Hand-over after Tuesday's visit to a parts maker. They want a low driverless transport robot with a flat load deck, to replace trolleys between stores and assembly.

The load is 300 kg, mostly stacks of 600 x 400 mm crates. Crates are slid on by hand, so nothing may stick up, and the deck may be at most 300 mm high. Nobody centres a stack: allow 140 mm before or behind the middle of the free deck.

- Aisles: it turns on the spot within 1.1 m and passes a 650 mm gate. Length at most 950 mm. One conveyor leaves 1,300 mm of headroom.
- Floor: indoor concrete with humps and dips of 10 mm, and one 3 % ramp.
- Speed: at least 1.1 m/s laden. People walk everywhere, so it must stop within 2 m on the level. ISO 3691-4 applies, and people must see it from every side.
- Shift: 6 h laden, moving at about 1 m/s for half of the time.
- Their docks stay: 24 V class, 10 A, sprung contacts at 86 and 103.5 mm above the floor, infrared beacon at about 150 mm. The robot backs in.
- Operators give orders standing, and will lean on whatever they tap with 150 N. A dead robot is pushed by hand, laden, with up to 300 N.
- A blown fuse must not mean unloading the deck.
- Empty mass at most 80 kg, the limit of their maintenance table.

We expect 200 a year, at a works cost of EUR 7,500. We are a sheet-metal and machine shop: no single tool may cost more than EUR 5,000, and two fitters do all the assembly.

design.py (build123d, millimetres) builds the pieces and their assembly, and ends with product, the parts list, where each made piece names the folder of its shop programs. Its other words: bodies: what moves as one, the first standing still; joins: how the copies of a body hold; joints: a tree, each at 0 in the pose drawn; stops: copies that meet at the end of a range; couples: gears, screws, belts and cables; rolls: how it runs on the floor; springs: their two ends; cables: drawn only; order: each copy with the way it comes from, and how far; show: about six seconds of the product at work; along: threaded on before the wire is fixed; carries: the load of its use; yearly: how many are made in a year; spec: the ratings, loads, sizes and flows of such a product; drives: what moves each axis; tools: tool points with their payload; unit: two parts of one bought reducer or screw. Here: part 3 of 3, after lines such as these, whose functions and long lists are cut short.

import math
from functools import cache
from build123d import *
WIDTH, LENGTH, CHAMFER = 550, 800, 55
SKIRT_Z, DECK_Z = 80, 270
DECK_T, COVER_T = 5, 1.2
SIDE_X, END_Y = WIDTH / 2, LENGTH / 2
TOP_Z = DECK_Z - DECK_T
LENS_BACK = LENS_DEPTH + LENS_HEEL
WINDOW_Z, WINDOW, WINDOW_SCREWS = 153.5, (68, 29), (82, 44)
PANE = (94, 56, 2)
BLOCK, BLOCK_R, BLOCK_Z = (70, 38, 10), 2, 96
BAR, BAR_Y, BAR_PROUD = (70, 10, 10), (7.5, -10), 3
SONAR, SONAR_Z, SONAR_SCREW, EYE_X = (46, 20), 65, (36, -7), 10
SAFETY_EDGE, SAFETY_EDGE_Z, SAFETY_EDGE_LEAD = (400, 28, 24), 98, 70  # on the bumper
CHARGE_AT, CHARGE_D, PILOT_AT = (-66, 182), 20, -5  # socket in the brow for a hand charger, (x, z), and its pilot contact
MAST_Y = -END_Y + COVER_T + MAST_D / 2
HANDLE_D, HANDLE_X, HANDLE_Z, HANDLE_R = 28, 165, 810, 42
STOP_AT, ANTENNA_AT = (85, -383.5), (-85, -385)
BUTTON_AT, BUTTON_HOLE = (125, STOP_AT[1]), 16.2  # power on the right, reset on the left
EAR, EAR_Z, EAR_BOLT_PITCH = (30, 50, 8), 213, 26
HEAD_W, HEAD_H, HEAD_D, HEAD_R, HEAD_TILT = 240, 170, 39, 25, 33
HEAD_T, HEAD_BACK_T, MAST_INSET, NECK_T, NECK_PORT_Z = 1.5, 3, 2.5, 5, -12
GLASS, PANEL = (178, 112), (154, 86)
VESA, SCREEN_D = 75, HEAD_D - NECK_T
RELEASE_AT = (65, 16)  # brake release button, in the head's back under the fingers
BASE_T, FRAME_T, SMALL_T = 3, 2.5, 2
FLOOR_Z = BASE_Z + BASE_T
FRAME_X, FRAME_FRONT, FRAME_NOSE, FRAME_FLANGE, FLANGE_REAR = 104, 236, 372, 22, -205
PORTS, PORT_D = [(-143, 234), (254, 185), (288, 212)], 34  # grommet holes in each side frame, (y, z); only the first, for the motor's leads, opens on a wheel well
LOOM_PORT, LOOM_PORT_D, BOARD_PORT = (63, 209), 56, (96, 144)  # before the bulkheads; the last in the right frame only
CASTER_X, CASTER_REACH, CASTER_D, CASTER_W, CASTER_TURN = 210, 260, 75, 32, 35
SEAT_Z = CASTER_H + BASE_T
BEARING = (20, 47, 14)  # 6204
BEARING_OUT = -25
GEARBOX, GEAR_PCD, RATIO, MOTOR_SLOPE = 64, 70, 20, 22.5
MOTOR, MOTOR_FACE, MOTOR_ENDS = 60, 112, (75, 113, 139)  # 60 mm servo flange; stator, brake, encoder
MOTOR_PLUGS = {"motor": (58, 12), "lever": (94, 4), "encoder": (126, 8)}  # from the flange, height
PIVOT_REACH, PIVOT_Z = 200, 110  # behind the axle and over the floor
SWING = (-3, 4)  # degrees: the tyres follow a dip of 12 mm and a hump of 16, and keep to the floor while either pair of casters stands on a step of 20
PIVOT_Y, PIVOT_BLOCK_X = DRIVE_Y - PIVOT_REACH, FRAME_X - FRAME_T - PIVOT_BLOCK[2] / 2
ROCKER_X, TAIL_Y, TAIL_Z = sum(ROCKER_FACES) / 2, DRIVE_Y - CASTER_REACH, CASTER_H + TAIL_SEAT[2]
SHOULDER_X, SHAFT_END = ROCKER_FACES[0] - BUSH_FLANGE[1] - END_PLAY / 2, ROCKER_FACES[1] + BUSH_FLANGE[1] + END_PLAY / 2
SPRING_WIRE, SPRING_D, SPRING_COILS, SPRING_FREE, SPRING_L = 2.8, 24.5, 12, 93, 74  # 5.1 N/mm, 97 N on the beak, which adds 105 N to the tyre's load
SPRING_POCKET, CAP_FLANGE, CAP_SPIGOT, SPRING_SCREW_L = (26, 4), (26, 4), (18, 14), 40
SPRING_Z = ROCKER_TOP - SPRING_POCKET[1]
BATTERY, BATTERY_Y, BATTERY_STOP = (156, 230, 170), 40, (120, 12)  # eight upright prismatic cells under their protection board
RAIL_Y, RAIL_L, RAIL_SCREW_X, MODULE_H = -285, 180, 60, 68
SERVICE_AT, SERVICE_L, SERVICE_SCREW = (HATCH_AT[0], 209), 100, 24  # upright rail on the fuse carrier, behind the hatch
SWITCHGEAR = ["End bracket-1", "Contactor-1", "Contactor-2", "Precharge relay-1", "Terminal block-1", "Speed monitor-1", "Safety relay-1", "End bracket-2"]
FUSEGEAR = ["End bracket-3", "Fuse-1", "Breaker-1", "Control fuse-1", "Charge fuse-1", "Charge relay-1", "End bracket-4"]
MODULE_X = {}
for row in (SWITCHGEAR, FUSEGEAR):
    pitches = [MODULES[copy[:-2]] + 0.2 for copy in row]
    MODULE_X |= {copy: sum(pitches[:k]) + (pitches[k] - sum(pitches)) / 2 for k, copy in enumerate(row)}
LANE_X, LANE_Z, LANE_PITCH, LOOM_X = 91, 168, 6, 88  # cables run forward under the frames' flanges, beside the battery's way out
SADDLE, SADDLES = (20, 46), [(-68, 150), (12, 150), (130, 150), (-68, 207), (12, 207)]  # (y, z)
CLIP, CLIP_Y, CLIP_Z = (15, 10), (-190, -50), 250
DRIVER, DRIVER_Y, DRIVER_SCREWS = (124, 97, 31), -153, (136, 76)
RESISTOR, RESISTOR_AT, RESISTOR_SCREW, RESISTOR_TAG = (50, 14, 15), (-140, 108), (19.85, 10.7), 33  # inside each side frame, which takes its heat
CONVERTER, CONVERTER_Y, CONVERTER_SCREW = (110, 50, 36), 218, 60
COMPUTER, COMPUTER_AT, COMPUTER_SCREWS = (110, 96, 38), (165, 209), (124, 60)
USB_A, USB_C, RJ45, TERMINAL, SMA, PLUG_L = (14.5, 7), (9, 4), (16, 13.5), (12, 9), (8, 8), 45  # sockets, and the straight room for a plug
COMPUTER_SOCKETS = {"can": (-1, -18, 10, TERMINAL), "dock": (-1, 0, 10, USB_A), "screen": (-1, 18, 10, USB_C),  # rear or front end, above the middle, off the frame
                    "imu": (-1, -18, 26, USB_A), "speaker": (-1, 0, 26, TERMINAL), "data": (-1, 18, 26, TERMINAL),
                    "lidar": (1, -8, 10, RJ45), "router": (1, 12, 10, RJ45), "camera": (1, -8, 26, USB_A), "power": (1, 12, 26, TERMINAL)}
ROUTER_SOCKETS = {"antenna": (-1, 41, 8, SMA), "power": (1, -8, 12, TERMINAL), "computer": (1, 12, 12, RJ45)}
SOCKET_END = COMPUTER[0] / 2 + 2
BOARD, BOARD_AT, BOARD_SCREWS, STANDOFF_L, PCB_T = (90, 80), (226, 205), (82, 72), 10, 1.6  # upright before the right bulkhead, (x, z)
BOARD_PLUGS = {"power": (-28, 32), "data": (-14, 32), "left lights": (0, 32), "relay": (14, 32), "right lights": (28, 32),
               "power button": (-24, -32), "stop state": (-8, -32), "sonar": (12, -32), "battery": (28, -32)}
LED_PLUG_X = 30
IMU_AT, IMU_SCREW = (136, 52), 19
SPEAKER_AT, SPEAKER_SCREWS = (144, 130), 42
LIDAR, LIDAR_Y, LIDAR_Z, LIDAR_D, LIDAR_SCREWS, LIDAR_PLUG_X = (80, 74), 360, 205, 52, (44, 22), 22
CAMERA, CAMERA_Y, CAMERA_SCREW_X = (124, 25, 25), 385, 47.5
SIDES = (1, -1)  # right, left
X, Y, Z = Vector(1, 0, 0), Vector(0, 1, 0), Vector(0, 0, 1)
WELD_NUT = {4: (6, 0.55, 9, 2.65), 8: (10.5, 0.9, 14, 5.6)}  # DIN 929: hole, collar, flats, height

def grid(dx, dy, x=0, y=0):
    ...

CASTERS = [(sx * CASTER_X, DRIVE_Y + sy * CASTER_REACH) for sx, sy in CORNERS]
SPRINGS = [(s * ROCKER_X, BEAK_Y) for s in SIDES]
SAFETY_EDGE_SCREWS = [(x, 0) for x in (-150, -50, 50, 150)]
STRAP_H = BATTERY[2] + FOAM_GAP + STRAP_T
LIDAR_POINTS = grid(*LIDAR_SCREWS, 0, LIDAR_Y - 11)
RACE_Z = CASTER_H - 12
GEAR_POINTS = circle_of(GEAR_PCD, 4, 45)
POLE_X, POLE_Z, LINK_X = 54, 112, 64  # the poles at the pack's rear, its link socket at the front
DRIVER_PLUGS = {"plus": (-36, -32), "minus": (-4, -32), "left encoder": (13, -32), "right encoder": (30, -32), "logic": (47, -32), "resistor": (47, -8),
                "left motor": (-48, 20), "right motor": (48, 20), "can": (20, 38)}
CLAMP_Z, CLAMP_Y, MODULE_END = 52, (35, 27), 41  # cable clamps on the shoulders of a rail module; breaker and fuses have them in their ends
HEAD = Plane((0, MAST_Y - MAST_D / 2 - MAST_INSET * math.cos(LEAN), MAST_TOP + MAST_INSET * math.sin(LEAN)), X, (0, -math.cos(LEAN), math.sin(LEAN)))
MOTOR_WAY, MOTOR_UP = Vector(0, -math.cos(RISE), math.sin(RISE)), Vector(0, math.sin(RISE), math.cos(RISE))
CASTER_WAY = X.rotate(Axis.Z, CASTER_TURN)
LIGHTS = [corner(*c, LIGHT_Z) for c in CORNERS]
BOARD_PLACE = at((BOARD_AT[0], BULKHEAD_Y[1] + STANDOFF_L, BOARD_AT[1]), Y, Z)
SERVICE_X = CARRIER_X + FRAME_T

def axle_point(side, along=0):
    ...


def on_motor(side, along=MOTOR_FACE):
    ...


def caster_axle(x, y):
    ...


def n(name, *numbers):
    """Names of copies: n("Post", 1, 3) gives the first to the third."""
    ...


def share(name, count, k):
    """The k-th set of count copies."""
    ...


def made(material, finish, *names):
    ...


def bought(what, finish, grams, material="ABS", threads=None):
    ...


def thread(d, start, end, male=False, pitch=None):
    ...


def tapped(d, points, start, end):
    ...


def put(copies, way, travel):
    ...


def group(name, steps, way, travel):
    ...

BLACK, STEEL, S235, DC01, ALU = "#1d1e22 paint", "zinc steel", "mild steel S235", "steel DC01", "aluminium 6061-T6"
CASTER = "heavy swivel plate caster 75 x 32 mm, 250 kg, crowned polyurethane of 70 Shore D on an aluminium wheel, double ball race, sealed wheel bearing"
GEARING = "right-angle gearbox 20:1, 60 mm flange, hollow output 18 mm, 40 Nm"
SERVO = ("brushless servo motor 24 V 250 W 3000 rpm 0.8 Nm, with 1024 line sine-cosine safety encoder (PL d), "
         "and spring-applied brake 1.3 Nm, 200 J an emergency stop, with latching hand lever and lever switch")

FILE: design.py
SCANNER = "safety lidar 270 degrees, 24 V 6 W, 3 m protective field, 8 field sets with switching inputs, two safe outputs (PL d) and Ethernet"
RANGER = "ultrasonic range sensor 12 V 0.2 W"
MONITOR = "7 inch touch screen 12 V 4 W"
STOP = "red mushroom head for 22 mm holes, latching, twist to release"
AERIAL = "right-angle stub antenna 2.4 GHz with bulkhead socket"
# Screws of the drive units, pivot, rockers, casters and mast are set with medium threadlocker, which no join names
SCREWS = {"ISO7380 M3x6": ("Board screw", "Floor screw", "Resistor screw"), "ISO7380 M3x8": ("Head screw", "Light board screw", "Block screw", "Converter screw"),
          "ISO7380 M4x6": ("Rail screw", "Hatch screw", "Arch screw"), "ISO7380 M4x8": ("Cover screw", "Case screw", "Bracket screw", "Driver screw", "Sensor screw", "Safety edge screw"),
          "ISO7380 M4x10": ("Window screw", "Bar screw"), "ISO7380 M4x12": ("Mount screw",), "ISO7380 M5x8": ("Strap screw",), "ISO7380 M5x10": ("Foot screw",),
          "ISO7380 M6x16": ("Wheel screw", "Shaft screw"), f"ISO7380 M6x{SPRING_SCREW_L}": ("Spring screw",), "ISO7380 M8x16": ("Post screw", "End screw", "Pivot bolt"),
          "ISO10642 M5x10": ("Edge screw", "Deck screw"), "ISO4762 M3x25": ("Lens screw",), "ISO4762 M5x16": ("Motor screw",), "ISO4762 M5x30": ("Gearbox screw",),
          "ISO4762 M6x20": ("Axle screw",), "ISO4762 M8x14": ("Mast bolt", "Caster bolt"), "ISO4762 M8x30": ("Seat screw",),
          "CLINCH M3": ("Lens nut", "Head nut"), "CLINCH M4": ("Base nut", "Case nut", "Bracket nut", "Hatch nut"), "CLINCH M5": ("Cover nut", "Strap nut", "Beam nut"), "CLINCH M6": ("Spring nut",),
          "STANDOFF M3x10": ("Standoff",), "ISO4035 M6x0.75": ("Antenna nut",), "BEARING 6204": ("Bearing outer ring", "Bearing inner ring")}
PIECES = {
    **made(S235, BLACK, "Base", "Caster beam", "Right frame", "Left frame", "Cross beam", "Stringer", "Mast socket", "Battery stop", "Mast", "Handle", "Foot plate", "Mast ear", "Mast plate"),
    **made(S235, BLACK, "Fuse carrier"), **made(DC01, BLACK, "Right bulkhead", "Left bulkhead", "Wheel arch"),
    **made("aluminium 5052-H32", "#262427 paint", "Deck"),
    **made(DC01, BLACK, "Rear cover", "Right cover", "Left cover", "Hatch", "Bumper", "Brow", "Slot floor", "Slot roof", "Slot wall", "Light bracket", "Gusset", "Head face", "Head band"),
    **made(DC01, STEEL, "Battery strap", "Sensor bracket"), **made(S235, STEEL, "Caster seat", "End washer"),
    **made("acrylic", "#d2f7ea plastic", "Light lens"), **made("acrylic", "#0b0b0d plastic", "Window pane"),
    **made("acetal (POM)", "black plastic", "Contact block"), **made("copper", "copper", "Contact bar"),
    **made("aluminium 5052-H32", BLACK, "Head back"),
    **made(ALU, "aluminium", "Hub", "Right rocker", "Left rocker", "Pivot block", "Post", "Spring cap"),
    **made("TPU", "black rubber", "Tyre"), **made("steel C45", "blackened steel", "Axle", "Pivot shaft"),
    **made("spring steel", "blackened steel", "Spring"), **made("foam", "black rubber", "Battery pad", "Air filter"),
    **made("FR4", "green plastic", "Signal board"), **made("FR4", "white plastic", "Light board"),
    **{name: {"bought": size, **({"finish": STEEL} if size.startswith(("ISO7380", "ISO10642")) else {})} for size, names in SCREWS.items() for name in names},
    "Stay screw": {"bought": "ISO7380 M4x8", "finish": "blackened steel"}, "Sonar screw": {"bought": "ISO7380 M3x8", "finish": "blackened steel"},
    **{name: bought(f"hexagon weld nut DIN 929 M{d}", BLACK, grams, S235, tapped(d, [(0, 0)], -WELD_NUT[d][1], WELD_NUT[d][3]))
       for name, d, grams in (("Weld nut", 8, 5), ("Stay nut", 4, 1))},
    "Cable saddle": bought("self-adhesive wire saddle 20 x 46", "white plastic", 2, "PA6"), "Cable clip": bought("self-adhesive wire saddle 15 x 10", "white plastic", 1, "PA6"),
    "Contact sleeve": bought("copper spacer 7 x 4.3 x 3", "copper", 0.6, "copper"),
    "Key": bought("parallel key DIN 6885 A 6 x 6 x 25", "steel", 7, "steel C45"),
    "Grommet": bought("cable grommet 34 x 28 for 2.5 mm sheet", "black rubber", 4, "rubber EPDM"),
    "Loom grommet": bought("cable grommet 56 x 50 for 2.5 mm sheet", "black rubber", 7, "rubber EPDM"),
    "Bulkhead grommet": bought("cable grommet 16 x 10 for 1.5 mm sheet", "black rubber", 1, "rubber EPDM"),
    "Mast grommet": bought("cable grommet 20 x 14 for 7 mm sheet", "black rubber", 2, "rubber EPDM"),
    "Pivot bush": bought("flanged plain bush ISO 3547 25 x 28 x 16.5, bronze with PTFE lining", "bronze", 19, "phosphor bronze"),
    "Buffer": bought("rubber buffer 30 x 20 with M8 stud", "black rubber", 30, "rubber NR", [thread(8, (0, 0, 0), (0, 0, -10), True)]),
    "Caster plate": bought(CASTER, STEEL, 300, S235), "Caster fork": bought(CASTER, "#4a4a48 paint", 290, S235), "Caster axle": bought(CASTER, STEEL, 30, S235),
    "Caster wheel": bought(CASTER, "#b8b8b4 paint", 170, "aluminium A380"), "Caster tread": bought(CASTER, "#57524a plastic", 58, "TPU"),
    "Gearbox case": bought(GEARING, "aluminium", 900, "aluminium A380", tapped(5, GEAR_POINTS, GEARBOX / 2, GEARBOX / 2 - 12)
                           + [thread(5, (MOTOR_FACE, y, z), (MOTOR_FACE - 12, y, z)) for y, z in GEAR_POINTS]),
    "Gearbox output": bought(GEARING, "steel", 400, "alloy steel 42CrMo4"), "Gearbox input": bought(GEARING, "steel", 180, "alloy steel 42CrMo4"),
    "Motor stator": bought(SERVO, "black paint", 720, "aluminium 6063-T6"), "Motor rotor": bought(SERVO, "steel", 330, "steel C45"),
    "Motor brake": bought(SERVO, "black paint", 360, S235), "Motor encoder": bought(SERVO, "black plastic", 70),
    "Battery": bought("LiFePO4 battery pack 25.6 V 40 Ah 60 A, with protection board that wakes on charge, thermistor, on/off input and RS-485", "#2456a8 plastic", 8600),
    "Rail": bought("mounting rail EN 60715 35 x 7.5", STEEL, 61, S235), "Service rail": bought("short mounting rail EN 60715 35 x 7.5", STEEL, 34, S235),
    "End bracket": bought("end bracket with clamping screw, for a 35 mm rail", "grey plastic", 12, "PA6"),
    "Contactor": bought("DC contactor 63 A with mirror contact, coil 24 V 2 W, rail mount", "light grey plastic", 190),

    "Breaker": bought("DC circuit breaker 40 A, curve C, not polarised, rail mount", "white plastic", 110), "Fuse": bought("fuse holder D02 with 63 A fuse, rail mount", "light grey plastic", 110),
    "Charge fuse": bought("fuse terminal with 15 A blade fuse, rail mount", "grey plastic", 20),
    "Control fuse": bought("fuse terminal with 5 A blade fuse, rail mount", "grey plastic", 20),
    "Terminal block": bought("0 V terminal block 76 A, rail mount", "blue plastic", 40), "Charge relay": bought("charge relay 25 A, coil 12 V 1 W, rail mount", "grey plastic", 100),
    "Precharge relay": bought("relay 16 A with force-guided contacts, coil 24 V 1 W, rail mount", "grey plastic", 90),
    "Power resistor": bought("wirewound resistor 2.2 ohm 50 W, 500 W for 1 s, in an aluminium housing", "aluminium", 35, ALU),
    "Safety relay": bought("configurable safety relay 24 V 4 W, 20 safe inputs, 12 safe outputs 2 A with delays, monitored reset, rail mount", "yellow plastic", 260),
    "Speed monitor": bought("safe speed monitor 24 V 3 W for two encoders, which it passes on: standstill, direction, speed and ramp (PL d), rail mount", "yellow plastic", 130),
    "Servo driver": bought("two-channel servo driver 24 V, 2 x 15 A, 30 A peak, CAN, with safe torque off (PL d), quick-stop input, brake chopper, brake outputs "
                           "and separate logic and brake supplies", "black paint", 430, ALU),
    "Converter": bought("DC-DC converter, 18 to 36 V in, regulated 12 V 5 A and 24 V 2 A out", "aluminium", 340, ALU),
    "Computer": bought("passively cooled navigation computer 12 V 20 W", "dark grey paint", 520, ALU), "Router": bought("Wi-Fi router 12 V 3 W", "dark grey paint", 210, ALU),
    "Inertial sensor": bought("six-axis inertial sensor, USB 5 V 0.2 W", "red paint", 20, ALU), "Speaker": bought("speaker 50 mm 8 ohm 3 W", "black plastic", 50),
    "Safety edge": bought("pressure-sensitive safety edge ISO 13856-2, 400 long, 8.2 kohm, on a tapped aluminium rail", "black rubber", 280, ALU, tapped(4, SAFETY_EDGE_SCREWS, 0, 8)),
    "Charge socket": bought("keyed panel socket M20 with two shrouded poles of 20 A, and a pilot contact that the plug opens", "black plastic", 20, "PA6", [thread(CHARGE_D, (0, 0, 0), (0, 0, -14), True, 1)]),
    "Socket nut": bought("panel nut M20 x 1", STEEL, 5, S235, [thread(CHARGE_D, (0, 0, 0), (0, 0, 4), False, 1)]),
    "Lidar": bought(SCANNER, "dark grey paint", 480, ALU, tapped(4, [(x, y - LIDAR_Y) for x, y in LIDAR_POINTS], LIDAR_Z, LIDAR_Z - 8)),
    "Lidar head": bought(SCANNER, "black plastic", 70, "PC"),
    "Depth camera": bought("depth camera, USB 5 V 2 W", "black plastic", 110, ALU, tapped(4, [(s * CAMERA_SCREW_X, 0) for s in SIDES], 0, 8)),
    "Dock sensor": bought("infrared docking sensor, USB 5 V 1 W", "black plastic", 90, ALU, tapped(4, grid(*WINDOW_SCREWS), 0, 9)),
    "Sonar": bought(RANGER, "#16202c plastic", 35, ALU, tapped(3, [(s * SONAR_SCREW[0], SONAR_SCREW[1]) for s in SIDES], 0, -8)),
    "Sonar eye": bought(RANGER, "#8894a0 paint", 2, ALU), "Lug": bought("two-hole cable lug 2.5 mm2, M4", "copper", 4, "copper"),
    "Screen": bought(MONITOR, "#10141a plastic", 420, ALU, tapped(4, grid(VESA, VESA), -SCREEN_D, 8 - SCREEN_D)), "Screen panel": bought(MONITOR, "#e6eef7 plastic", 55, "glass"),
    "Stop button": bought(STOP, "chrome", 22, "zinc", [thread(22, (0, 0, 0), (0, 0, -16), True, 1.5)]), "Stop cap": bought(STOP, "#d81e24 plastic", 8),
    "Stop contact block": bought("emergency stop contact block 2 NC 24 V 3 A, with mounting nut", "black plastic", 25, "PA6", [thread(22, (0, 0, 0), (0, 0, -15), False, 1.5)]),
    "Push button": bought("flat momentary push button 16 mm, 24 V 1 A", "blackened steel", 14, "stainless steel 304", [thread(16, (0, 0, 0), (0, 0, -14), True, 1)]),
    "Warning sign": bought("self-adhesive warning sign 45 x 90: do not pull back over a sill", "yellow plastic", 5, "PC"),
    "Button nut": bought("panel nut M16 x 1", STEEL, 3, S235, [thread(16, (0, 0, 0), (0, 0, 3), False, 1)]),
    "Antenna base": bought(AERIAL, "chrome", 5, "brass C360", [thread(6, (0, 0, 0), (0, 0, -12), True, 0.75)]), "Antenna": bought(AERIAL, "black plastic", 6),
}

HANDS = [(1, "right", 1), (2, "left", -1)]
SPOTS = ["rear right", "rear left", "front right", "front left"]
BODIES, JOINTS, STOPS = {"frame": ["Base-1"]}, [], []
for k, hand, s in HANDS:
    arm = f"{hand.title()} rocker-1"
    riders = (("Pivot bush", 2), ("Caster seat", 1), ("Seat screw", 2), ("Caster plate", 1), ("Caster bolt", 4), ("Bearing outer ring", 2), ("Gearbox case", 1), ("Gearbox screw", 4),
              ("Motor stator", 1), ("Motor brake", 1), ("Motor encoder", 1), ("Motor screw", 4))
    BODIES[f"{hand} rocker"] = [arm, *[c for name, count in riders for c in share(name, count, k)]]
    BODIES[f"{hand} wheel"] = [c for name, count in (("Axle", 1), ("Hub", 1), ("Tyre", 1), ("Wheel screw", 6), ("Key", 1), ("Axle screw", 1), ("Bearing inner ring", 2),
                                                     ("Gearbox output", 1)) for c in share(name, count, k)]
    BODIES[f"{hand} rotor"] = [f"Motor rotor-{k}", f"Gearbox input-{k}"]
    JOINTS += [{"name": f"{hand} suspension", "type": "hinge", "on": "frame", "moves": f"{hand} rocker", "at": [s * ROCKER_X, PIVOT_Y, PIVOT_Z], "axis": X,
                "range": list(SWING)},  # plus lifts the drive wheel and lowers the caster; a level floor holds the rocker at 0
               {"name": f"{hand} wheel", "type": "hinge", "on": f"{hand} rocker", "moves": f"{hand} wheel", "at": axle_point(s, BEARING_OUT - BEARING[2]), "axis": -X},
               {"name": f"{hand} rotor", "type": "hinge", "on": f"{hand} rocker", "moves": f"{hand} rotor", "at": on_motor(s).position, "axis": MOTOR_WAY}]
    STOPS += [{"joint": f"{hand} suspension", "at": end, "between": [arm, buffer]} for end, buffer in zip(SWING, (f"Buffer-{k + 2}", f"Buffer-{k}"))]
for k, (spot, c, host) in enumerate(zip(SPOTS, CASTERS, ("right rocker", "left rocker", "frame", "frame")), 1):
    BODIES[f"{spot} fork"], BODIES[f"{spot} caster"] = [f"Caster fork-{k}", f"Caster axle-{k}"], [f"Caster wheel-{k}", f"Caster tread-{k}"]
    JOINTS += [{"name": f"{spot} swivel", "type": "hinge", "on": host, "moves": f"{spot} fork", "at": [*c, RACE_Z - 2.5], "axis": Z},
               {"name": f"{spot} caster", "type": "hinge", "on": f"{spot} fork", "moves": f"{spot} caster", "at": caster_axle(*c), "axis": -CASTER_WAY}]

WELDS = [*[("Base-1", c) for c in ("Caster beam-1", "Right frame-1", "Left frame-1", "Mast socket-1", *n("Battery stop", 1, 2))],  # MIG fillets, stitched
         *[(f, c) for f in ("Right frame-1", "Left frame-1") for c in ("Caster beam-1", *n("Cross beam", 1, 2), "Mast socket-1")],
         *[("Cross beam-1", c) for c in n("Stringer", 1, 2)], ("Fuse carrier-1", "Cross beam-2"), ("Fuse carrier-1", "Left bulkhead-1"),
         *[(f"{hand.title()} bulkhead-1", c) for k, hand, _ in HANDS for c in ("Base-1", f"{hand.title()} frame-1", f"Stringer-{k}")],
         *[(c, "Caster beam-1") for c in n("Weld nut", 1, 8)], *[(c, "Base-1") for c in n("Weld nut", 9, 10)], ("Stay nut-1", "Mast-1"),  # projection welds
         *[("Mast-1", c) for c in ("Foot plate-1", "Mast plate-1", *n("Handle", 1, 2), *n("Gusset", 1, 2), *n("Mast ear", 1, 2))],  # TIG, ground smooth
         *[("Foot plate-1", c) for c in (*n("Handle", 1, 2), *n("Gusset", 1, 2))],
         ("Head face-1", "Head band-1"), ("Slot floor-1", "Bumper-1"), ("Slot floor-1", "Slot wall-1"), ("Slot roof-1", "Slot wall-1"), ("Slot roof-1", "Brow-1"),  # TIG stitches
         *[(c, "Rear cover-1") for c in n("Light bracket", 1, 2)], *[(c, "Brow-1") for c in n("Light bracket", 3, 4)]]  # spot welds
CLINCHED = {"Base-1": n("Base nut", 1, 22) + n("Strap nut", 1, 4), "Right frame-1": n("Case nut", 1, 4), "Left frame-1": n("Case nut", 5, 8),
            "Fuse carrier-1": n("Case nut", 9, 10), "Right bulkhead-1": n("Standoff", 1, 4),
            "Cross beam-1": n("Beam nut", 1, 2), "Cross beam-2": n("Beam nut", 3, 4), "Stringer-1": ["Spring nut-1"], "Stringer-2": ["Spring nut-2"], "Head band-1": n("Head nut", 1, 4),
            "Rear cover-1": n("Cover nut", 1, 4), "Brow-1": n("Cover nut", 5, 8), "Right cover-1": n("Cover nut", 9, 10), "Left cover-1": n("Cover nut", 11, 12),
            **{f"Light bracket-{k}": share("Lens nut", 2, k) for k in (1, 2, 3, 4)}}
JOINS = [*[[a, b, "weld"] for a, b in WELDS],
         *[[c, sheet, "press"] for sheet, nuts in CLINCHED.items() for c in nuts],
         *[[c, f"{hand.title()} frame-1", "press"] for k, hand, _ in HANDS for c in share("Bracket nut", 2, k)], *[[c, "Left cover-1", "press"] for c in n("Hatch nut", 1, 2)],
         *[[c, f"{hand.title()} rocker-1", "press"] for k, hand, _ in HANDS for c in share("Pivot bush", 2, k)],
         *[[c, f"Axle-{k}", "press"] for k in (1, 2) for c in share("Bearing inner ring", 2, k)],
         # The outer rings (H7) and the key (N9) are tap fits; lip and gearbox spigot, and the sleeve, keep them in
         *[[c, f"{hand.title()} rocker-1", "press"] for k, hand, _ in HANDS for c in share("Bearing outer ring", 2, k)], *[[f"Key-{k}", f"Axle-{k}", "press"] for k in (1, 2)],
         *[[f"Tyre-{k}", f"Hub-{k}", "overmould"] for k in (1, 2)],
         # A caster comes with its tread moulded on and its axle bolted through the fork
         *[[f"Caster {a}-{k}", f"Caster {b}-{k}", "press"] for k in (1, 2, 3, 4) for a, b in (("tread", "wheel"), ("axle", "fork"))],
         *[[c, "Battery strap-1", "glue"] for c in n("Battery pad", 1, 2)], *[[c, "Base-1", "glue"] for c in n("Air filter", 1, 2)], ["Warning sign-1", "Mast-1", "glue"],
         *[[c, f"{hand.title()} frame-1", "glue"] for k, hand, _ in HANDS for c in share("Cable saddle", len(SADDLES), k) + share("Cable clip", 2, k)],
         *[[c, "Rail-1", "snap"] for c in SWITCHGEAR], *[[c, "Service rail-1", "snap"] for c in FUSEGEAR]]


def clinched(sheet, side, way, travel):
    """A sheet gets its nuts on the press, from one side, before it is welded or fitted."""
    return group(sheet.lower(), [{"put": [sheet]}, put(CLINCHED[sheet], side, 12)], way, travel)


def light_steps(first):
    """Two corner lights, each built up and screwed to its bracket."""
    steps = []
    for k in (first, first + 1):
        inward = LIGHTS[k - 1].y_dir
        lamp = [{"put": [f"Light lens-{k}"]}, put([f"Light board-{k}"], inward, 15), put(share("Light board screw", 2, k), inward, 15)]
        steps += [*group(f"light {k}", lamp, inward, 60), put(share("Lens screw", 2, k), Z, 30)]
    return steps


def caster_steps(k):
    """A caster and its bolts; the second bolt goes in beside the wheel."""
    first, second, *rest = share("Caster bolt", 4, k)
    ahead = Z.cross(CASTER_WAY)
    return [put([f"Caster {part}-{k}" for part in ("plate", "fork", "axle", "wheel", "tread")], -Z, 40), put([first, *rest], -Z, 120),
            {"put": [second], "path": [-Z * 16, CASTER_WAY * 5 - ahead * 2, -Z * 18, -ahead * 6, -Z * 80]}]


def frame_steps(k, hand, s):
    sheet = f"{hand.title()} frame-1"
    return group(f"{hand} frame", [{"put": [sheet]}, put(CLINCHED[sheet], -X * s, 12), put(share("Bracket nut", 2, k), -Z, 12)], Z, 40)


def drive_steps(k, hand, s):
    """A rocker is built on the bench and slid onto the shaft; its wheel goes on, and comes off, in the robot."""
    out = X * s

    def own(name, count=1):
        return share(name, count, k)

    gearmotor = [{"put": own("Gearbox case") + own("Gearbox output") + own("Gearbox input")},
                 put(own("Motor stator") + own("Motor rotor") + own("Motor brake") + own("Motor encoder"), MOTOR_WAY, 40), put(own("Motor screw", 4), MOTOR_WAY, 20)]
    bushes = [put([bush], way, 20) for bush, way in zip(own("Pivot bush", 2), (-out, out))]
    steps = [{"put": [f"{hand.title()} rocker-1"]}, *bushes, *[put([outer, inner], -out, 40) for outer, inner in zip(own("Bearing outer ring", 2), own("Bearing inner ring", 2))],
             put(own("Axle"), out, 80), put(own("Key"), MOTOR_WAY, 10), put(own("Caster seat"), -Z, 20), put(own("Seat screw", 2), Z, 35),
             *group(f"{hand} gearmotor", gearmotor, -out, 50), put(own("Gearbox screw", 4), out, 35), put(own("Axle screw"), -out, 45), *caster_steps(k)]
    spring = {"put": [f"@{hand} spring"], "path": [Z * 8, out * 60]}
    return [*group(f"{hand} drive", steps, out, 180), put(own("End washer"), out, 20), put(own("End screw"), out, 20),
            {"group": f"{hand} spring", "steps": [{"put": own("Spring")}, put(own("Spring cap"), Z, 20)]}, spring, put(own("Spring screw"), Z, 45),
            *group(f"{hand} stop", [{"put": own("Post")}, put(own("Buffer"), -Z, 15)], out, 60), put(own("Post screw"), Z, 35),
            *group(f"{hand} tyre", [{"put": own("Hub")}, {"put": own("Tyre"), "in_place": "poured"}], out, 80),
            put(own("Wheel screw", 6), out, 20), put(own("Wheel arch"), out, 60), put(own("Arch screw", 2), out, 12)]


def inside_frame(copies, side):
    """Down into the middle bay, and outward under a side frame's flange."""
    return {"put": copies, "path": [-X * side * 40, Z * 190]}


def onto_rail(copy):
    """Down before the rear cross beam, and back under it."""
    return {"put": [copy], "path": [Z * 55, Y * 45, Z * 135]}


ORDER = [
    {"put": ["Base-1"]}, put(n("Base nut", 1, 16), Z, 12), put(n("Base nut", 17, 22) + n("Strap nut", 1, 4), -Z, 12), put(n("Weld nut", 9, 10), -Z, 10), put(n("Battery stop", 1, 2), Z, 20),
    *group("caster beam", [{"put": ["Caster beam-1"]}, put(n("Weld nut", 1, 8), Z, 10)], Z, 40),
    *[step for hand in HANDS for step in frame_steps(*hand)], put(["Mast socket-1"], Z, 190),
    *clinched("Right bulkhead-1", -Y, Z, 190), put(["Left bulkhead-1"], Z, 190),
    *[step for beam in n("Cross beam", 1, 2) + n("Stringer", 1, 2) for step in clinched(beam, -Z, Z, 40)], *clinched("Fuse carrier-1", X, Z, 110),
    *[step for k, _, s in HANDS for step in (put([*share("Grommet", 3, k), f"Loom grommet-{k}"], X * s, 12), inside_frame(share("Cable saddle", len(SADDLES), k), s),
                                             put(share("Cable clip", 2, k), X * s, 12))],
    put(["Grommet-7"], X, 12), put(n("Bulkhead grommet", 1, 2), -Y, 12), put(n("Air filter", 1, 2), Z, 20), put(n("Buffer", 3, 4), Z, 15), *caster_steps(3), *caster_steps(4),
    *[step for k, _, s in HANDS for step in (inside_frame([f"Pivot block-{k}"], s), put(share("Pivot bolt", 2, k), X * s, 20))],
    put(["Pivot shaft-1"], X, 2 * SHAFT_END), put(n("Shaft screw", 1, 2), Z, 20),
    *[step for k, _, s in HANDS for step in (inside_frame([f"Power resistor-{k}"], s), inside_frame(share("Resistor screw", 2, k), s))],
    *group("mast", [{"put": ["Mast-1"]}, put(["Stay nut-1"], Y, 35), put(["Foot plate-1"], Y, 40), put(["Mast ear-1", "Mast ear-2"], Y, 20), put(["Gusset-1"], X, 20), put(["Gusset-2"], -X, 20),
                    put(["Handle-1"], X, 20), put(["Handle-2"], -X, 20), put(["Mast plate-1"], Z, 20),
                    put(["Stop button-1", "Stop cap-1"], Z, 25), put(["Stop contact block-1"], -Z, 20), put(n("Push button", 1, 2), Z, 30), put(n("Button nut", 1, 2), -Z, 25),
                    put(["Antenna base-1", "Antenna-1"], Z, 20), put(["Antenna nut-1"], -Z, 15), put(["Warning sign-1"], -Y, 15)], -Y, 70),
    put(n("Mast bolt", 1, 4), Y, 20), put(n("Foot screw", 1, 2), Z, 14), put(["Mast grommet-1"], Y, 15),
    put(["Inertial sensor-1"], Z, 30), put(["Speaker-1"], Z, 30), put(n("Floor screw", 1, 6), Z, 10),
    put(["Converter-1"], Y, 200), put(n("Converter screw", 1, 2), Z, 12), put(["Signal board-1"], Y, 20), put(n("Board screw", 1, 4), Y, 10),
    put(["Computer-1"], X, 20), put(n("Case screw", 1, 4), X, 10), {"put": ["Router-1"], "path": [-X * 5, Z * 110]}, put(n("Case screw", 5, 8), -X, 10),
    onto_rail("Rail-1"), put(n("Rail screw", 1, 2), Z, 12), *[onto_rail(module) for module in SWITCHGEAR],
    put(["Service rail-1"], -X, 30), put(n("Rail screw", 3, 4), -X, 12), *[put([module], -X, 90) for module in FUSEGEAR],
    *[step for hand in HANDS for step in drive_steps(*hand)],
    put(["Battery-1"], Z, 190), *group("strap", [{"put": ["Battery strap-1"]}, put(n("Battery pad", 1, 2), -Z, STRAP_H + 2)], Z, 190), put(n("Strap screw", 1, 4), Z, 12),
    put(["Servo driver-1"], Z, 190), put(n("Driver screw", 1, 4), Z, 12),
    *group("nose", [{"put": ["Bumper-1"]}, put(["Slot floor-1"], Z, 20), put(["Slot wall-1"], Z, 20), put(["Slot roof-1"], Z, 20),
                    *group("brow", [{"put": ["Brow-1"]}, put(CLINCHED["Brow-1"], -Z, 10), *clinched("Light bracket-3", -Z, -Y, 40), *clinched("Light bracket-4", -Z, -Y, 40)], Y, 70),
                    *light_steps(3), put(["Safety edge-1"], Y, 20), put(n("Safety edge screw", 1, 4), -Y, 12), put(["Charge socket-1"], Y, 30), put(["Socket nut-1"], -Y, 25)], Y, 330),
    put(n("Cover screw", 5, 8), -Z, 10),
    *group("sensors", [{"put": ["Sensor bracket-1"]}, put(["Lidar-1", "Lidar head-1"], -Z, 20), put(n("Sensor screw", 1, 4), Z, 12), put(["Depth camera-1"], Z, 20),
                       put(n("Sensor screw", 5, 6), -Z, 12)], Z, 150),
    put(n("Bracket screw", 1, 4), Z, 12),
    *group("rear", [{"put": ["Rear cover-1"]}, put(CLINCHED["Rear cover-1"], -Z, 10), *clinched("Light bracket-1", -Z, Y, 40), *clinched("Light bracket-2", -Z, Y, 40), *light_steps(1),
                    put(["Window pane-1"], Y, 20), put(["Dock sensor-1"], Y, 20), put(n("Window screw", 1, 4), -Y, 15),
                    put(["Contact block-1"], -Y, 20), put(n("Block screw", 1, 2), Y, 12), put(n("Contact bar", 1, 2), -Y, 15),
                    put(n("Contact sleeve", 1, 4), Y, 15), put(n("Lug", 1, 2), Y, 15), put(n("Bar screw", 1, 4), Y, 15),
                    put(["Sonar-1", *n("Sonar eye", 1, 2)], Y, 20), put(n("Sonar screw", 1, 2), -Y, 12)], -Y, 120),
    put(n("Cover screw", 1, 4), -Z, 10), put(["Stay screw-1"], -Y, 10),
    *clinched("Right cover-1", -Z, X, 40), *group("left side", [{"put": ["Left cover-1"]}, put(CLINCHED["Left cover-1"], -Z, 10), put(n("Hatch nut", 1, 2), X, 10)], -X, 40),
    put(n("Cover screw", 9, 16), -Z, 10), put(["Hatch-1"], -X, 20), put(n("Hatch screw", 1, 2), -X, 10), put(["Screen-1", "Screen panel-1"], HEAD.z_dir, 45),
    *group("head back", [{"put": ["Head back-1"]}, put(["Push button-3"], -HEAD.z_dir, 30), put(["Button nut-3"], HEAD.z_dir, 25)], -HEAD.z_dir, 30), put(n("Mount screw", 1, 4), -HEAD.z_dir, 14),
    *group("head", [{"put": ["Head band-1"]}, put(CLINCHED["Head band-1"], HEAD.z_dir, 10), put(["Head face-1"], HEAD.z_dir, 10)], HEAD.z_dir, 60),
    put(n("Head screw", 1, 4), -HEAD.z_dir, 10), put(["Deck-1"], Z, 30), put(n("Edge screw", 1, 12), Z, 14), put(n("Deck screw", 1, 4), Z, 16),
]


def cable(d, colour, *points, ends_on="frame"):
    """A cable along straight runs, with bends of 3.2 diameters' radius; its last run belongs to ends_on."""
    line = [Vector(p) for p in points]
    ways = [(b - a).normalized() for a, b in zip(line, line[1:])]
    through = [["frame", line[0], ways[0]]]
    for p, a, b in zip(line[1:], ways, ways[1:]):
        reach = 3.2 * d * math.tan(math.radians(a.get_angle(b)) / 2)
        through += [["frame", p - a * reach, a], ["frame", p + b * reach, b]]
    if ends_on != "frame":
        through = through[:-2]
    return {"d": d, "finish": f"{colour} rubber", "through": [*through, [ends_on, line[-1], ways[-1]]]}


def clamp(module, end, z, row=0, dx=0):
    """From a rail module's clamp straight up to z; end is -1 at its rear, 1 at its front; row 1 is the inner one."""
    x, y = MODULE_X[module] + dx, RAIL_Y + end * CLAMP_Y[row]
    return [(x, y, FLOOR_Z + CLAMP_Z), (x, y, z)]


def end_clamp(module, end, run, height, dz=0):
    """Out of the rear or front end of a module on the service rail, at a height over the fuse carrier."""
    return [(-SERVICE_X - height, SERVICE_AT[0] + end * (MODULE_END + y), SERVICE_AT[1] + MODULE_X[module] + dz) for y in (0, run)]


def link(d, colour, z, a, b):
    """A loop between two clamps, each given as (module, end, row, dx)."""
    return cable(d, colour, *clamp(*a[:2], z, *a[2:]), *clamp(*b[:2], z, *b[2:])[::-1])


def driver_lead(name, z, dx=0):
    x, y = DRIVER_PLUGS[name]
    return [(x + dx, DRIVER_Y + y, height) for height in (FLOOR_Z + DRIVER[2] + 4, z)]


def resistor_lead(side, end, z):
    """Up from the rear or front tag of a power resistor."""
    return [(side * (FRAME_X - FRAME_T - RESISTOR[2] / 2), RESISTOR_AT[0] + end * RESISTOR_TAG, height) for height in (RESISTOR_AT[1] + 1.5, z)]


def converter_lead(x, z):
    return [(x, CONVERTER_Y - 17, height) for height in (SEAT_Z + CONVERTER[2] + 6, z)]


def battery_lead(x, end, run):
    return [(x, BATTERY_Y + end * (BATTERY[1] / 2 + 8 + y), FLOOR_Z + POLE_Z) for y in (0, run)]


def board_lead(name, y):
    plug = (BOARD_PLACE * Pos(*BOARD_PLUGS[name], PCB_T + 6)).position
    return [plug, (plug.X, y, plug.Z)]


def port(k, dy, dz, *stations):
    """Across the robot through a side frame's k-th grommet, off its middle."""
    return [(x, PORTS[k][0] + dy, PORTS[k][1] + dz) for x in stations]


def lane(k, side, *stations):
    return [(side * LANE_X, y, LANE_Z - LANE_PITCH * k) for y in stations]


def board_to_front(name, dy, dz, x):
    """From the signal board forward, and through the lower front grommet to x."""
    return [*board_lead(name, 160), *port(1, dy, dz, 170, x)]


def board_to_lane(name, k, y, dy=0):
    """From the signal board through the grommet under the computer, and back along a lane to y."""
    run = lane(k, 1, BOARD_PORT[0] + dy, y)
    return [*board_lead(name, run[0][1]), (150, *run[0][1:]), *run]


def from_fuses(module, height, z, y):
    """From a module's rear end through the left loom grommet, and back through the upper saddles to y."""
    out = end_clamp(module, -1, 30, height)
    return [*out, (-130, out[1][1], z), (-LOOM_X, out[1][1], z), (-LOOM_X, y, z)]


def socket(name, side=1, run=PLUG_L + 13):
    """Straight out of a socket of the computer (right) or the router (left)."""
    end, up, height, _ = (COMPUTER_SOCKETS if side > 0 else ROUTER_SOCKETS)[name]
    return [(side * (FRAME_X + height), COMPUTER_AT[0] + end * (SOCKET_END + y), COMPUTER_AT[1] + up) for y in (0, run)]


def front_lead(name, side, dy, dz, x):
    """From a front socket through the upper front grommet, to x in the middle bay."""
    return [*socket(name, side, PORTS[2][0] + dy - COMPUTER_AT[0] - SOCKET_END), *port(2, dy, dz, x)]


def to_computer(name, y, z):
    """From y forward through the upper saddles and the right loom grommet to a rear socket."""
    out = socket(name)
    return [(LOOM_X, y, z), (LOOM_X, out[1][1], z), *out[::-1]]


def lidar_lead(side, run):
    return [(side * LIDAR_PLUG_X, LIDAR_Y - LIDAR[1] / 2 - 6 - y, LIDAR_Z - 18) for y in (0, run)]


def charge_lead(dx, dz, y):
    return [(CHARGE_AT[0] + dx, station, CHARGE_AT[1] + dz) for station in (END_Y - 22, y)]


def light_lead(k, outer, run):
    """From a light board's plug inward; the outer plug lies nearer to the side cover."""
    c = LIGHTS[k]
    x = LED_PLUG_X * (1 if (c.x_dir.X * c.origin.X > 0) == outer else -1)
    return [c.from_local_coords((x, LENS_BACK + PCB_T + 6 + y)) for y in (0, run)]


def motor_lead(side, name, z):
    """Down from the height z into a plug of the motor."""
    along, height = MOTOR_PLUGS[name]
    plug = on_motor(side).position + MOTOR_WAY * along + MOTOR_UP * (MOTOR / 2 + height)
    return [plug + MOTOR_UP * ((z - plug.Z) / MOTOR_UP.Z), plug]


def motor_leads(hand, s):
    """Motor, encoder and lever switch: loops from the grommet, which swing with the rocker. The encoder's signals go on from the speed monitor to the driver."""
    y, z = PORTS[0]
    monitor, relay = clamp(SPEED, 1, z + 6, 1, 5 * s), clamp(SAFETY, 1, z - 5, 1, 10 + 5 * s)
    return [cable(10, "orange", *driver_lead(f"{hand} motor", z), *motor_lead(s, "motor", z), ends_on=f"{hand} rocker"),
            cable(5, "green", *monitor, *port(0, -8, 6, monitor[0][0], s * 130), *motor_lead(s, "encoder", z + 16), ends_on=f"{hand} rocker"),
            cable(5, "green", *clamp(SPEED, 1, LOOP_Z, 0, 5 * s), *driver_lead(f"{hand} encoder", LOOP_Z)[::-1]),
            cable(3, "yellow", *relay, *port(0, -9, -5, relay[0][0], s * 126), *motor_lead(s, "lever", z - 2), ends_on=f"{hand} rocker")]


LUG_Y, DUCT_Y, LOOP_Z, CLIP_X = 4.1 - END_Y, BUTTON_AT[1], 154, FRAME_X + 10
_, K1, K2, PRECHARGE, ZERO, SPEED, SAFETY, _ = SWITCHGEAR
_, FUSE, BREAKER, CONTROL_FUSE, CHARGE_FUSE, RELAY, _ = FUSEGEAR
# Red and black leads are single cores; every other cable is sheathed and carries its own return. Ties, service loops and cable plugs are left off
# Supply rails
#   25.6 V, 40 Ah, 60 A: battery > 63 A fuse > 40 A breaker, 6 mm2; the return runs through the 0 V terminal block. The power button switches the pack.
#   25.6 V drives, 26 A rated, 52 A for seconds, 6 mm2: breaker > contactor 1 > contactor 2 > servo driver.
#     Contactor 1 closes first; the precharge relay fills the driver's capacitors through the left resistor, 13 A at most; contactor 2 follows 0.2 s later.
#     Braking current goes back into the pack; when that is full, the driver's chopper burns it in the right resistor, 280 W at most.
#   25.6 V control, 3.5 A, 1.5 mm2: breaker > 5 A fuse > converter.
#   24 V regulated, 2 A, 1.5 A drawn: converter > safety relay > speed monitor, coils, brakes, the driver's logic and the lidar.
#   12 V regulated, 5 A, 3.1 A drawn: converter > computer (with screen, camera and USB sensors), router and signal board.
#   29.2 V charging, 10 A, 2.5 mm2: contact bars > charge relay > 15 A fuse > breaker; the bars are dead until the signal board closes the relay.
#     The charge socket joins behind the relay, so a hand charger wakes and fills a flat pack. With the breaker off, socket and bars are dead.
# Safety relay
#   Inputs, each on its own yellow cable: stop button (two channels), lidar (two safe outputs), safety edge, speed monitor, both brake levers, the charge socket's pilot,
#   reset button, release button. Outputs: both contactors and the precharge relay, whose mirror contacts it reads; the driver's quick stop, safe torque off and
#   brake supply; the lidar's field set.
#   Every stop is of category 1 (IEC 60204-1): the motors slow the robot at 0.6 m/s2, and only at standstill is the torque cut and do the brakes close.
#   The brakes meet a turning motor only if the speed monitor sees the ramp missed, or if the supply fails. The driver tests each against 1.2 Nm at every start-up.
#   After a lidar stop the contactors stay closed, and the robot goes on 2 s after its field is free. Stop button, edge and overspeed open them, until reset.
#   The speed monitor reads both encoders, and chooses the field by speed: 0.3 m to 0.3 m/s, 0.8 m to 0.7 m/s, 2.5 m to 1.26 m/s, and a narrow one for turning on the spot.
#   In reverse, where no lidar looks, it allows 0.15 m/s and the front field is off, so the robot can dock, and back away from what stopped it.
#   The driver starts at 0.4 m/s2, and on a ramp at 0.1 m/s2; there the computer keeps to 0.6 m/s, in the 2.5 m field.
#   A charger's plug in the socket, or a pulled brake lever, keeps the contactors open and the torque off.
#   The release button counts only from a safe standstill, with the stop button out: it opens the contactors and feeds the brakes, for pushing by the handle up to 0.7 m/s.
# Loads and inputs
#   Each motor, 13 A rated, 26 A peak, and its brake, 0.3 A: the driver's channel, by the orange cable, 4 x 2.5 + 2 x 0.5 mm2. Encoder: green, through the speed monitor.
#   Lights, 2 x 60 mA, sonar, charge relay coil and the safety relay's signal contact: signal board, on RS-485 with the computer and the pack.
#   Screen, the lidar's Ethernet, depth camera, dock sensor, inertial sensor, speaker, router and the driver's CAN: the computer. Antenna: the router.
#   The four light boards are alike, so the second socket of each rear one stays free.
CABLES = [
    # Pack, fuses and drives
    cable(5, "red", *from_fuses(FUSE, 22, FLOOR_Z + POLE_Z, -103), *battery_lead(-POLE_X, -1, 20)[::-1]),
    cable(5, "black", *battery_lead(POLE_X, -1, 20), (MODULE_X[ZERO] - 4, -103, FLOOR_Z + POLE_Z), *clamp(ZERO, 1, FLOOR_Z + POLE_Z, 1, -4)[::-1]),
    cable(5, "red", *end_clamp(FUSE, 1, 20, 18), *end_clamp(BREAKER, 1, 20, 42)[::-1]),
    cable(5, "red", *from_fuses(BREAKER, 46, 205, -190), *clamp(K1, 1, 205)[::-1]),
    link(5, "red", LOOP_Z, (K1, -1, 0, -2), (K2, -1, 0, 4)),
    cable(5, "red", *clamp(K2, 1, LOOP_Z, 0, 4), *driver_lead("plus", LOOP_Z)[::-1]),
    cable(5, "black", *clamp(ZERO, 1, LOOP_Z, 0, -4), *driver_lead("minus", LOOP_Z)[::-1]),
    *motor_leads("left", -1), *motor_leads("right", 1),
    # Precharge and brake resistors
    link(3, "red", 162, (K1, -1, 0, -9), (PRECHARGE, -1)),
    cable(3, "red", *clamp(PRECHARGE, 1, 150), (MODULE_X[PRECHARGE], -200, 140), (-24, -165, 131), *resistor_lead(-1, 1, 131)[::-1]),
    cable(3, "red", *resistor_lead(-1, -1, 131), (-66, -195, 138), *clamp(K2, 1, 150, 0, -6)[::-1]),
    *[cable(3, colour, *resistor_lead(1, end, 131), *driver_lead("resistor", 131, -3.5 * end)[::-1]) for colour, end in (("red", 1), ("black", -1))],
    # Control supplies
    cable(3, "red", *end_clamp(BREAKER, -1, 14, 8, 4), *end_clamp(CONTROL_FUSE, -1, 14, 28)[::-1]),
    cable(3, "red", *end_clamp(CONTROL_FUSE, 1, 30, 30), *port(1, -8, 0, -170, -42), *converter_lead(-42, PORTS[1][1])[::-1]),
    cable(3, "black", *converter_lead(-30, 160), (-60, 176, 158), *lane(2, -1, 165, -185), (-60, -212, 163), *clamp(ZERO, 1, 163, 0, 4)[::-1]),
    cable(4, "yellow", *converter_lead(30, 164), (50, 172, 162), *lane(1, 1, 160, RAIL_Y + CLAMP_Y[0]), *clamp(SAFETY, 1, LANE_Z - LANE_PITCH, 0, 5)[::-1]),
    cable(4, "grey", *board_to_front("power", -8, -7, 70), *converter_lead(42, 172)[::-1]),
    cable(4, "grey", *front_lead("power", 1, 6, 4, 6), *converter_lead(6, 200)[::-1]),
    cable(4, "grey", *front_lead("power", -1, -2, -6, -70), (-30, 240, 200), *converter_lead(-18, 180)[::-1]),
    # Charging
    cable(4, "red", *from_fuses(RELAY, 36, 216, -335), (-40, -350, 128), (6, -360, 122), (6, LUG_Y, 122), (6, LUG_Y, BLOCK_Z + BAR_Y[0] + 2)),
    cable(4, "black", (-6, LUG_Y, BLOCK_Z + BAR_Y[1] + 2), (-6, LUG_Y, 112), (-6, -360, 112), (8, -346, 112), (8, -346, LOOP_Z), *clamp(ZERO, -1, LOOP_Z)[::-1]),
    cable(4, "red", *end_clamp(RELAY, 1, 16, 14, 4), *end_clamp(CHARGE_FUSE, 1, 16, 36)[::-1]),
    cable(4, "red", *end_clamp(CHARGE_FUSE, -1, 20, 40), *end_clamp(BREAKER, -1, 20, 20, -4)[::-1]),
    cable(4, "red", *charge_lead(-4, 0, 300), *port(1, 8, 4, CHARGE_AT[0] - 4, -170), *end_clamp(CHARGE_FUSE, 1, 34, 46)[::-1]),
    cable(4, "black", *charge_lead(4, 0, 310), (CHARGE_AT[0] + 4, 260, 162), *lane(1, -1, 205, -160), (-20, -226, 169), *clamp(ZERO, 1, 169, 1, 4)[::-1]),
    # Safety relay
    cable(4, "yellow", (*STOP_AT, TOP_Z - 42), (*STOP_AT, 160), (55, DUCT_Y, 160), *clamp(SAFETY, -1, 160, 0, 5)[::-1]),
    cable(6, "yellow", *lidar_lead(1, 70), (LANE_X, 195, 187), *lane(0, 1, 145, RAIL_Y + CLAMP_Y[0]), *clamp(SAFETY, 1, LANE_Z, 0, -5)[::-1]),
    cable(3, "yellow", *[(SAFETY_EDGE_LEAD, y, z) for y, z in ((END_Y - 6, SAFETY_EDGE_Z), (335, SAFETY_EDGE_Z), (305, 111), (260, 111))],
          *lane(2, 1, 200, RAIL_Y + CLAMP_Y[0]), *clamp(SAFETY, 1, LANE_Z - 2 * LANE_PITCH, 0, 15)[::-1]),
    cable(3, "yellow", *charge_lead(0, PILOT_AT, 320), (-80, 270, LANE_Z), *lane(0, -1, 215, -150), (0, -205, 177), *clamp(SAFETY, 1, 177, 1, -5)[::-1]),
    cable(3, "yellow", (-BUTTON_AT[0], DUCT_Y, DECK_Z - 22), (-BUTTON_AT[0], DUCT_Y, 160), (-70, -373, 160), (-20, -373, 160), *clamp(SAFETY, -1, 164, 0, -15)[::-1]),
    cable(3, "yellow", *[HEAD.from_local_coords(p) for p in ((*RELEASE_AT, 22 - HEAD_D - HEAD_BACK_T), (*RELEASE_AT, -9), (5, RELEASE_AT[1], -9), (5, 0, NECK_PORT_Z))],
          (4, MAST_Y, EAR_Z - 2), (4, -350, EAR_Z - 2), *clamp(SAFETY, -1, 196, 0, -5)[::-1]),
    link(3, "yellow", 148, (SAFETY, -1, 1, -15), (SPEED, -1, 1, -5)),
    *[link(4, "yellow", z, (SAFETY, -1, 1, dx), (module, -1, 1)) for module, dx, z in ((PRECHARGE, -5, 160), (K2, 5, 168), (K1, 15, 176))],
    cable(5, "yellow", *clamp(SAFETY, 1, LOOP_Z, 0, -15), *driver_lead("logic", LOOP_Z)[::-1]),
    # Signal board
    cable(3, "grey", *board_to_lane("stop state", 3, RAIL_Y - CLAMP_Y[0], 6), *clamp(SAFETY, -1, LANE_Z - 3 * LANE_PITCH, 0, 14)[::-1]),
    cable(3, "grey", *board_to_lane("power button", 5, -335), (68, -350, 138), (68, DUCT_Y, 138), (*BUTTON_AT, 138), (*BUTTON_AT, DECK_Z - 22)),
    cable(3, "grey", *board_to_lane("sonar", 4, -332), (50, -350, 144), (32, -372, 112), (32, -390, 112), (32, -390, SONAR_Z + 11.5)),
    cable(4, "grey", *board_to_front("relay", 5, -8, -150), *end_clamp(RELAY, 1, 24, 6, -5)[::-1]),
    cable(4, "grey", *board_to_front("battery", -3, 9, LINK_X), *battery_lead(LINK_X, 1, 40)[::-1]),
    cable(4, "white", *board_to_front("left lights", -1, -8, -180), *light_lead(3, True, 40)[::-1]),
    cable(4, "white", *board_lead("right lights", 180), *light_lead(2, True, 26)[::-1]),
    *[cable(4, "white", *light_lead(k + 2, False, 60), *[(s * x, y, z) for x, y, z in ((152, 232, 222), (152, 190, CLIP_Z), (152, 90, CLIP_Z), (120, 55, CLIP_Z), (120, 10, CLIP_Z))],
            *[(s * CLIP_X, y, CLIP_Z) for y in (-30, -235)], *light_lead(k, False, 114)[::-1]) for k, s in enumerate(SIDES)],
    # Computer and router
    cable(4, "grey", *socket("data"), (158, 50, 227), (158, 112, 191), *board_lead("data", 112)[::-1]),
    cable(4, "blue", *[HEAD.from_local_coords((-2, y, NECK_PORT_Z)) for y in ((HEAD_H - GLASS[1]) / 2 - 3, 0)], (-2, MAST_Y, EAR_Z + 2), (-2, -335, EAR_Z + 2), *to_computer("screen", -290, 221)),
    cable(4, "blue", (30, COVER_T + PANE[2] + 22 - END_Y, WINDOW_Z), (30, -350, WINDOW_Z), *to_computer("dock", -325, 209)),
    cable(4, "violet", *driver_lead("can", 191), *to_computer("can", DRIVER_Y + DRIVER_PLUGS["can"][1], 191)),
    cable(4, "blue", (*IMU_AT, FLOOR_Z + 18), (*IMU_AT, 140), *socket("imu")[::-1]),
    cable(3, "grey", (*SPEAKER_AT, FLOOR_Z + 22), (*SPEAKER_AT, 122), (154, 50, 122), (154, 50, COMPUTER_AT[1]), *socket("speaker")[::-1]),
    cable(5, "blue", *front_lead("router", 1, -2, 9, 0)[:2], *front_lead("computer", -1, -2, 9, 0)[1::-1]),
    cable(5, "blue", *front_lead("lidar", 1, -2, -6, 70), (30, 250, 206), (-LIDAR_PLUG_X, 250, 200), *lidar_lead(-1, 45)[::-1]),
    cable(4, "blue", *front_lead("camera", 1, 6, -4, 70), (0, 310, LIDAR_Z + 24), (0, 340, LIDAR_Z + 16), (0, CAMERA_Y - 16.5, LIDAR_Z + 16)),
    cable(3, "grey", *socket("antenna", -1, 40), *[(-x, y, z) for x, y, z in ((115, 50, CLIP_Z), (115, 10, CLIP_Z), (108, -30, CLIP_Z), (108, -265, CLIP_Z), (112, -292, 222), (184, -345, 222), (184, -376, 222))],
          (ANTENNA_AT[0], -376, 222), (*ANTENNA_AT, 240), (*ANTENNA_AT, DECK_Z - 12)),
]

MOTOR_NM, GEAR_EFFICIENCY, MOTOR_RPM, PAYLOAD = 0.8, 0.9, 3000, 300
WHEEL_NM = MOTOR_NM * RATIO * GEAR_EFFICIENCY

product = {
    "name": "Industrial transport robot",
    "yearly": 200,
    "pieces": PIECES,
    "bodies": BODIES,
    "joins": JOINS,
    "joints": JOINTS,
    "stops": STOPS,
    "couples": [{"follows": f"{hand} rotor", "drive": f"{hand} wheel", "ratio": s * RATIO, "between": [f"Gearbox input-{k}", f"Gearbox output-{k}"], "unit": True} for k, hand, s in HANDS],
    "springs": [{"copy": f"Spring-{k}", "from": [f"{hand} rocker", [*SPRINGS[k - 1], SPRING_Z]], "to": ["frame", [*SPRINGS[k - 1], SPRING_Z + SPRING_L]]} for k, hand, _ in HANDS],
    "drives": [{"joint": f"{hand} wheel", "by": [f"Motor stator-{k}", f"Motor rotor-{k}"], "rated": WHEEL_NM, "peak": 2 * WHEEL_NM, "speed": MOTOR_RPM * 6 / RATIO, "brake": True} for k, hand, _ in HANDS],
    "rolls": {"along": Y, "wheels": [*[[f"{hand} wheel", f"Tyre-{k}"] for k, hand, _ in HANDS], *[[f"{spot} caster", f"Caster tread-{k}"] for k, spot in enumerate(SPOTS, 1)]]},
    "tools": [{"on": "Deck-1", "at": [0, 0, DECK_Z], "payload_kg": PAYLOAD}],
    "carries": [{"on": ["Deck-1"], "newtons": round(PAYLOAD * 9.81)}],
    "cables": CABLES,
    "order": ORDER,
    "show": [{"light": True, "move": {f"{spot} swivel": -CASTER_TURN for spot in SPOTS}, "seconds": 0.7},
             {"move": {"roll": 500}, "seconds": 1.6},
             {"move": {f"{spot} swivel": 180 - CASTER_TURN for spot in SPOTS}, "seconds": 0.8},
             {"move": {"roll": 0}, "seconds": 3.4}],
    "spec": {"size": [WIDTH, None, None], "grams": 65000, "volts": 25.6, "run_hours": 6,  # mass and running time are estimates
             "loads": [{"on": "Handle-1", "newtons": 300, "way": [0, 1, 0], "at": [HANDLE_X / 2, MAST_Y, HANDLE_Z]},  # pushed by hand, laden, brakes released
                       {"on": "Screen-1", "newtons": 150, "way": list(-HEAD.z_dir), "at": list(HEAD.from_local_coords((0, HEAD_H / 2)))}]},
}
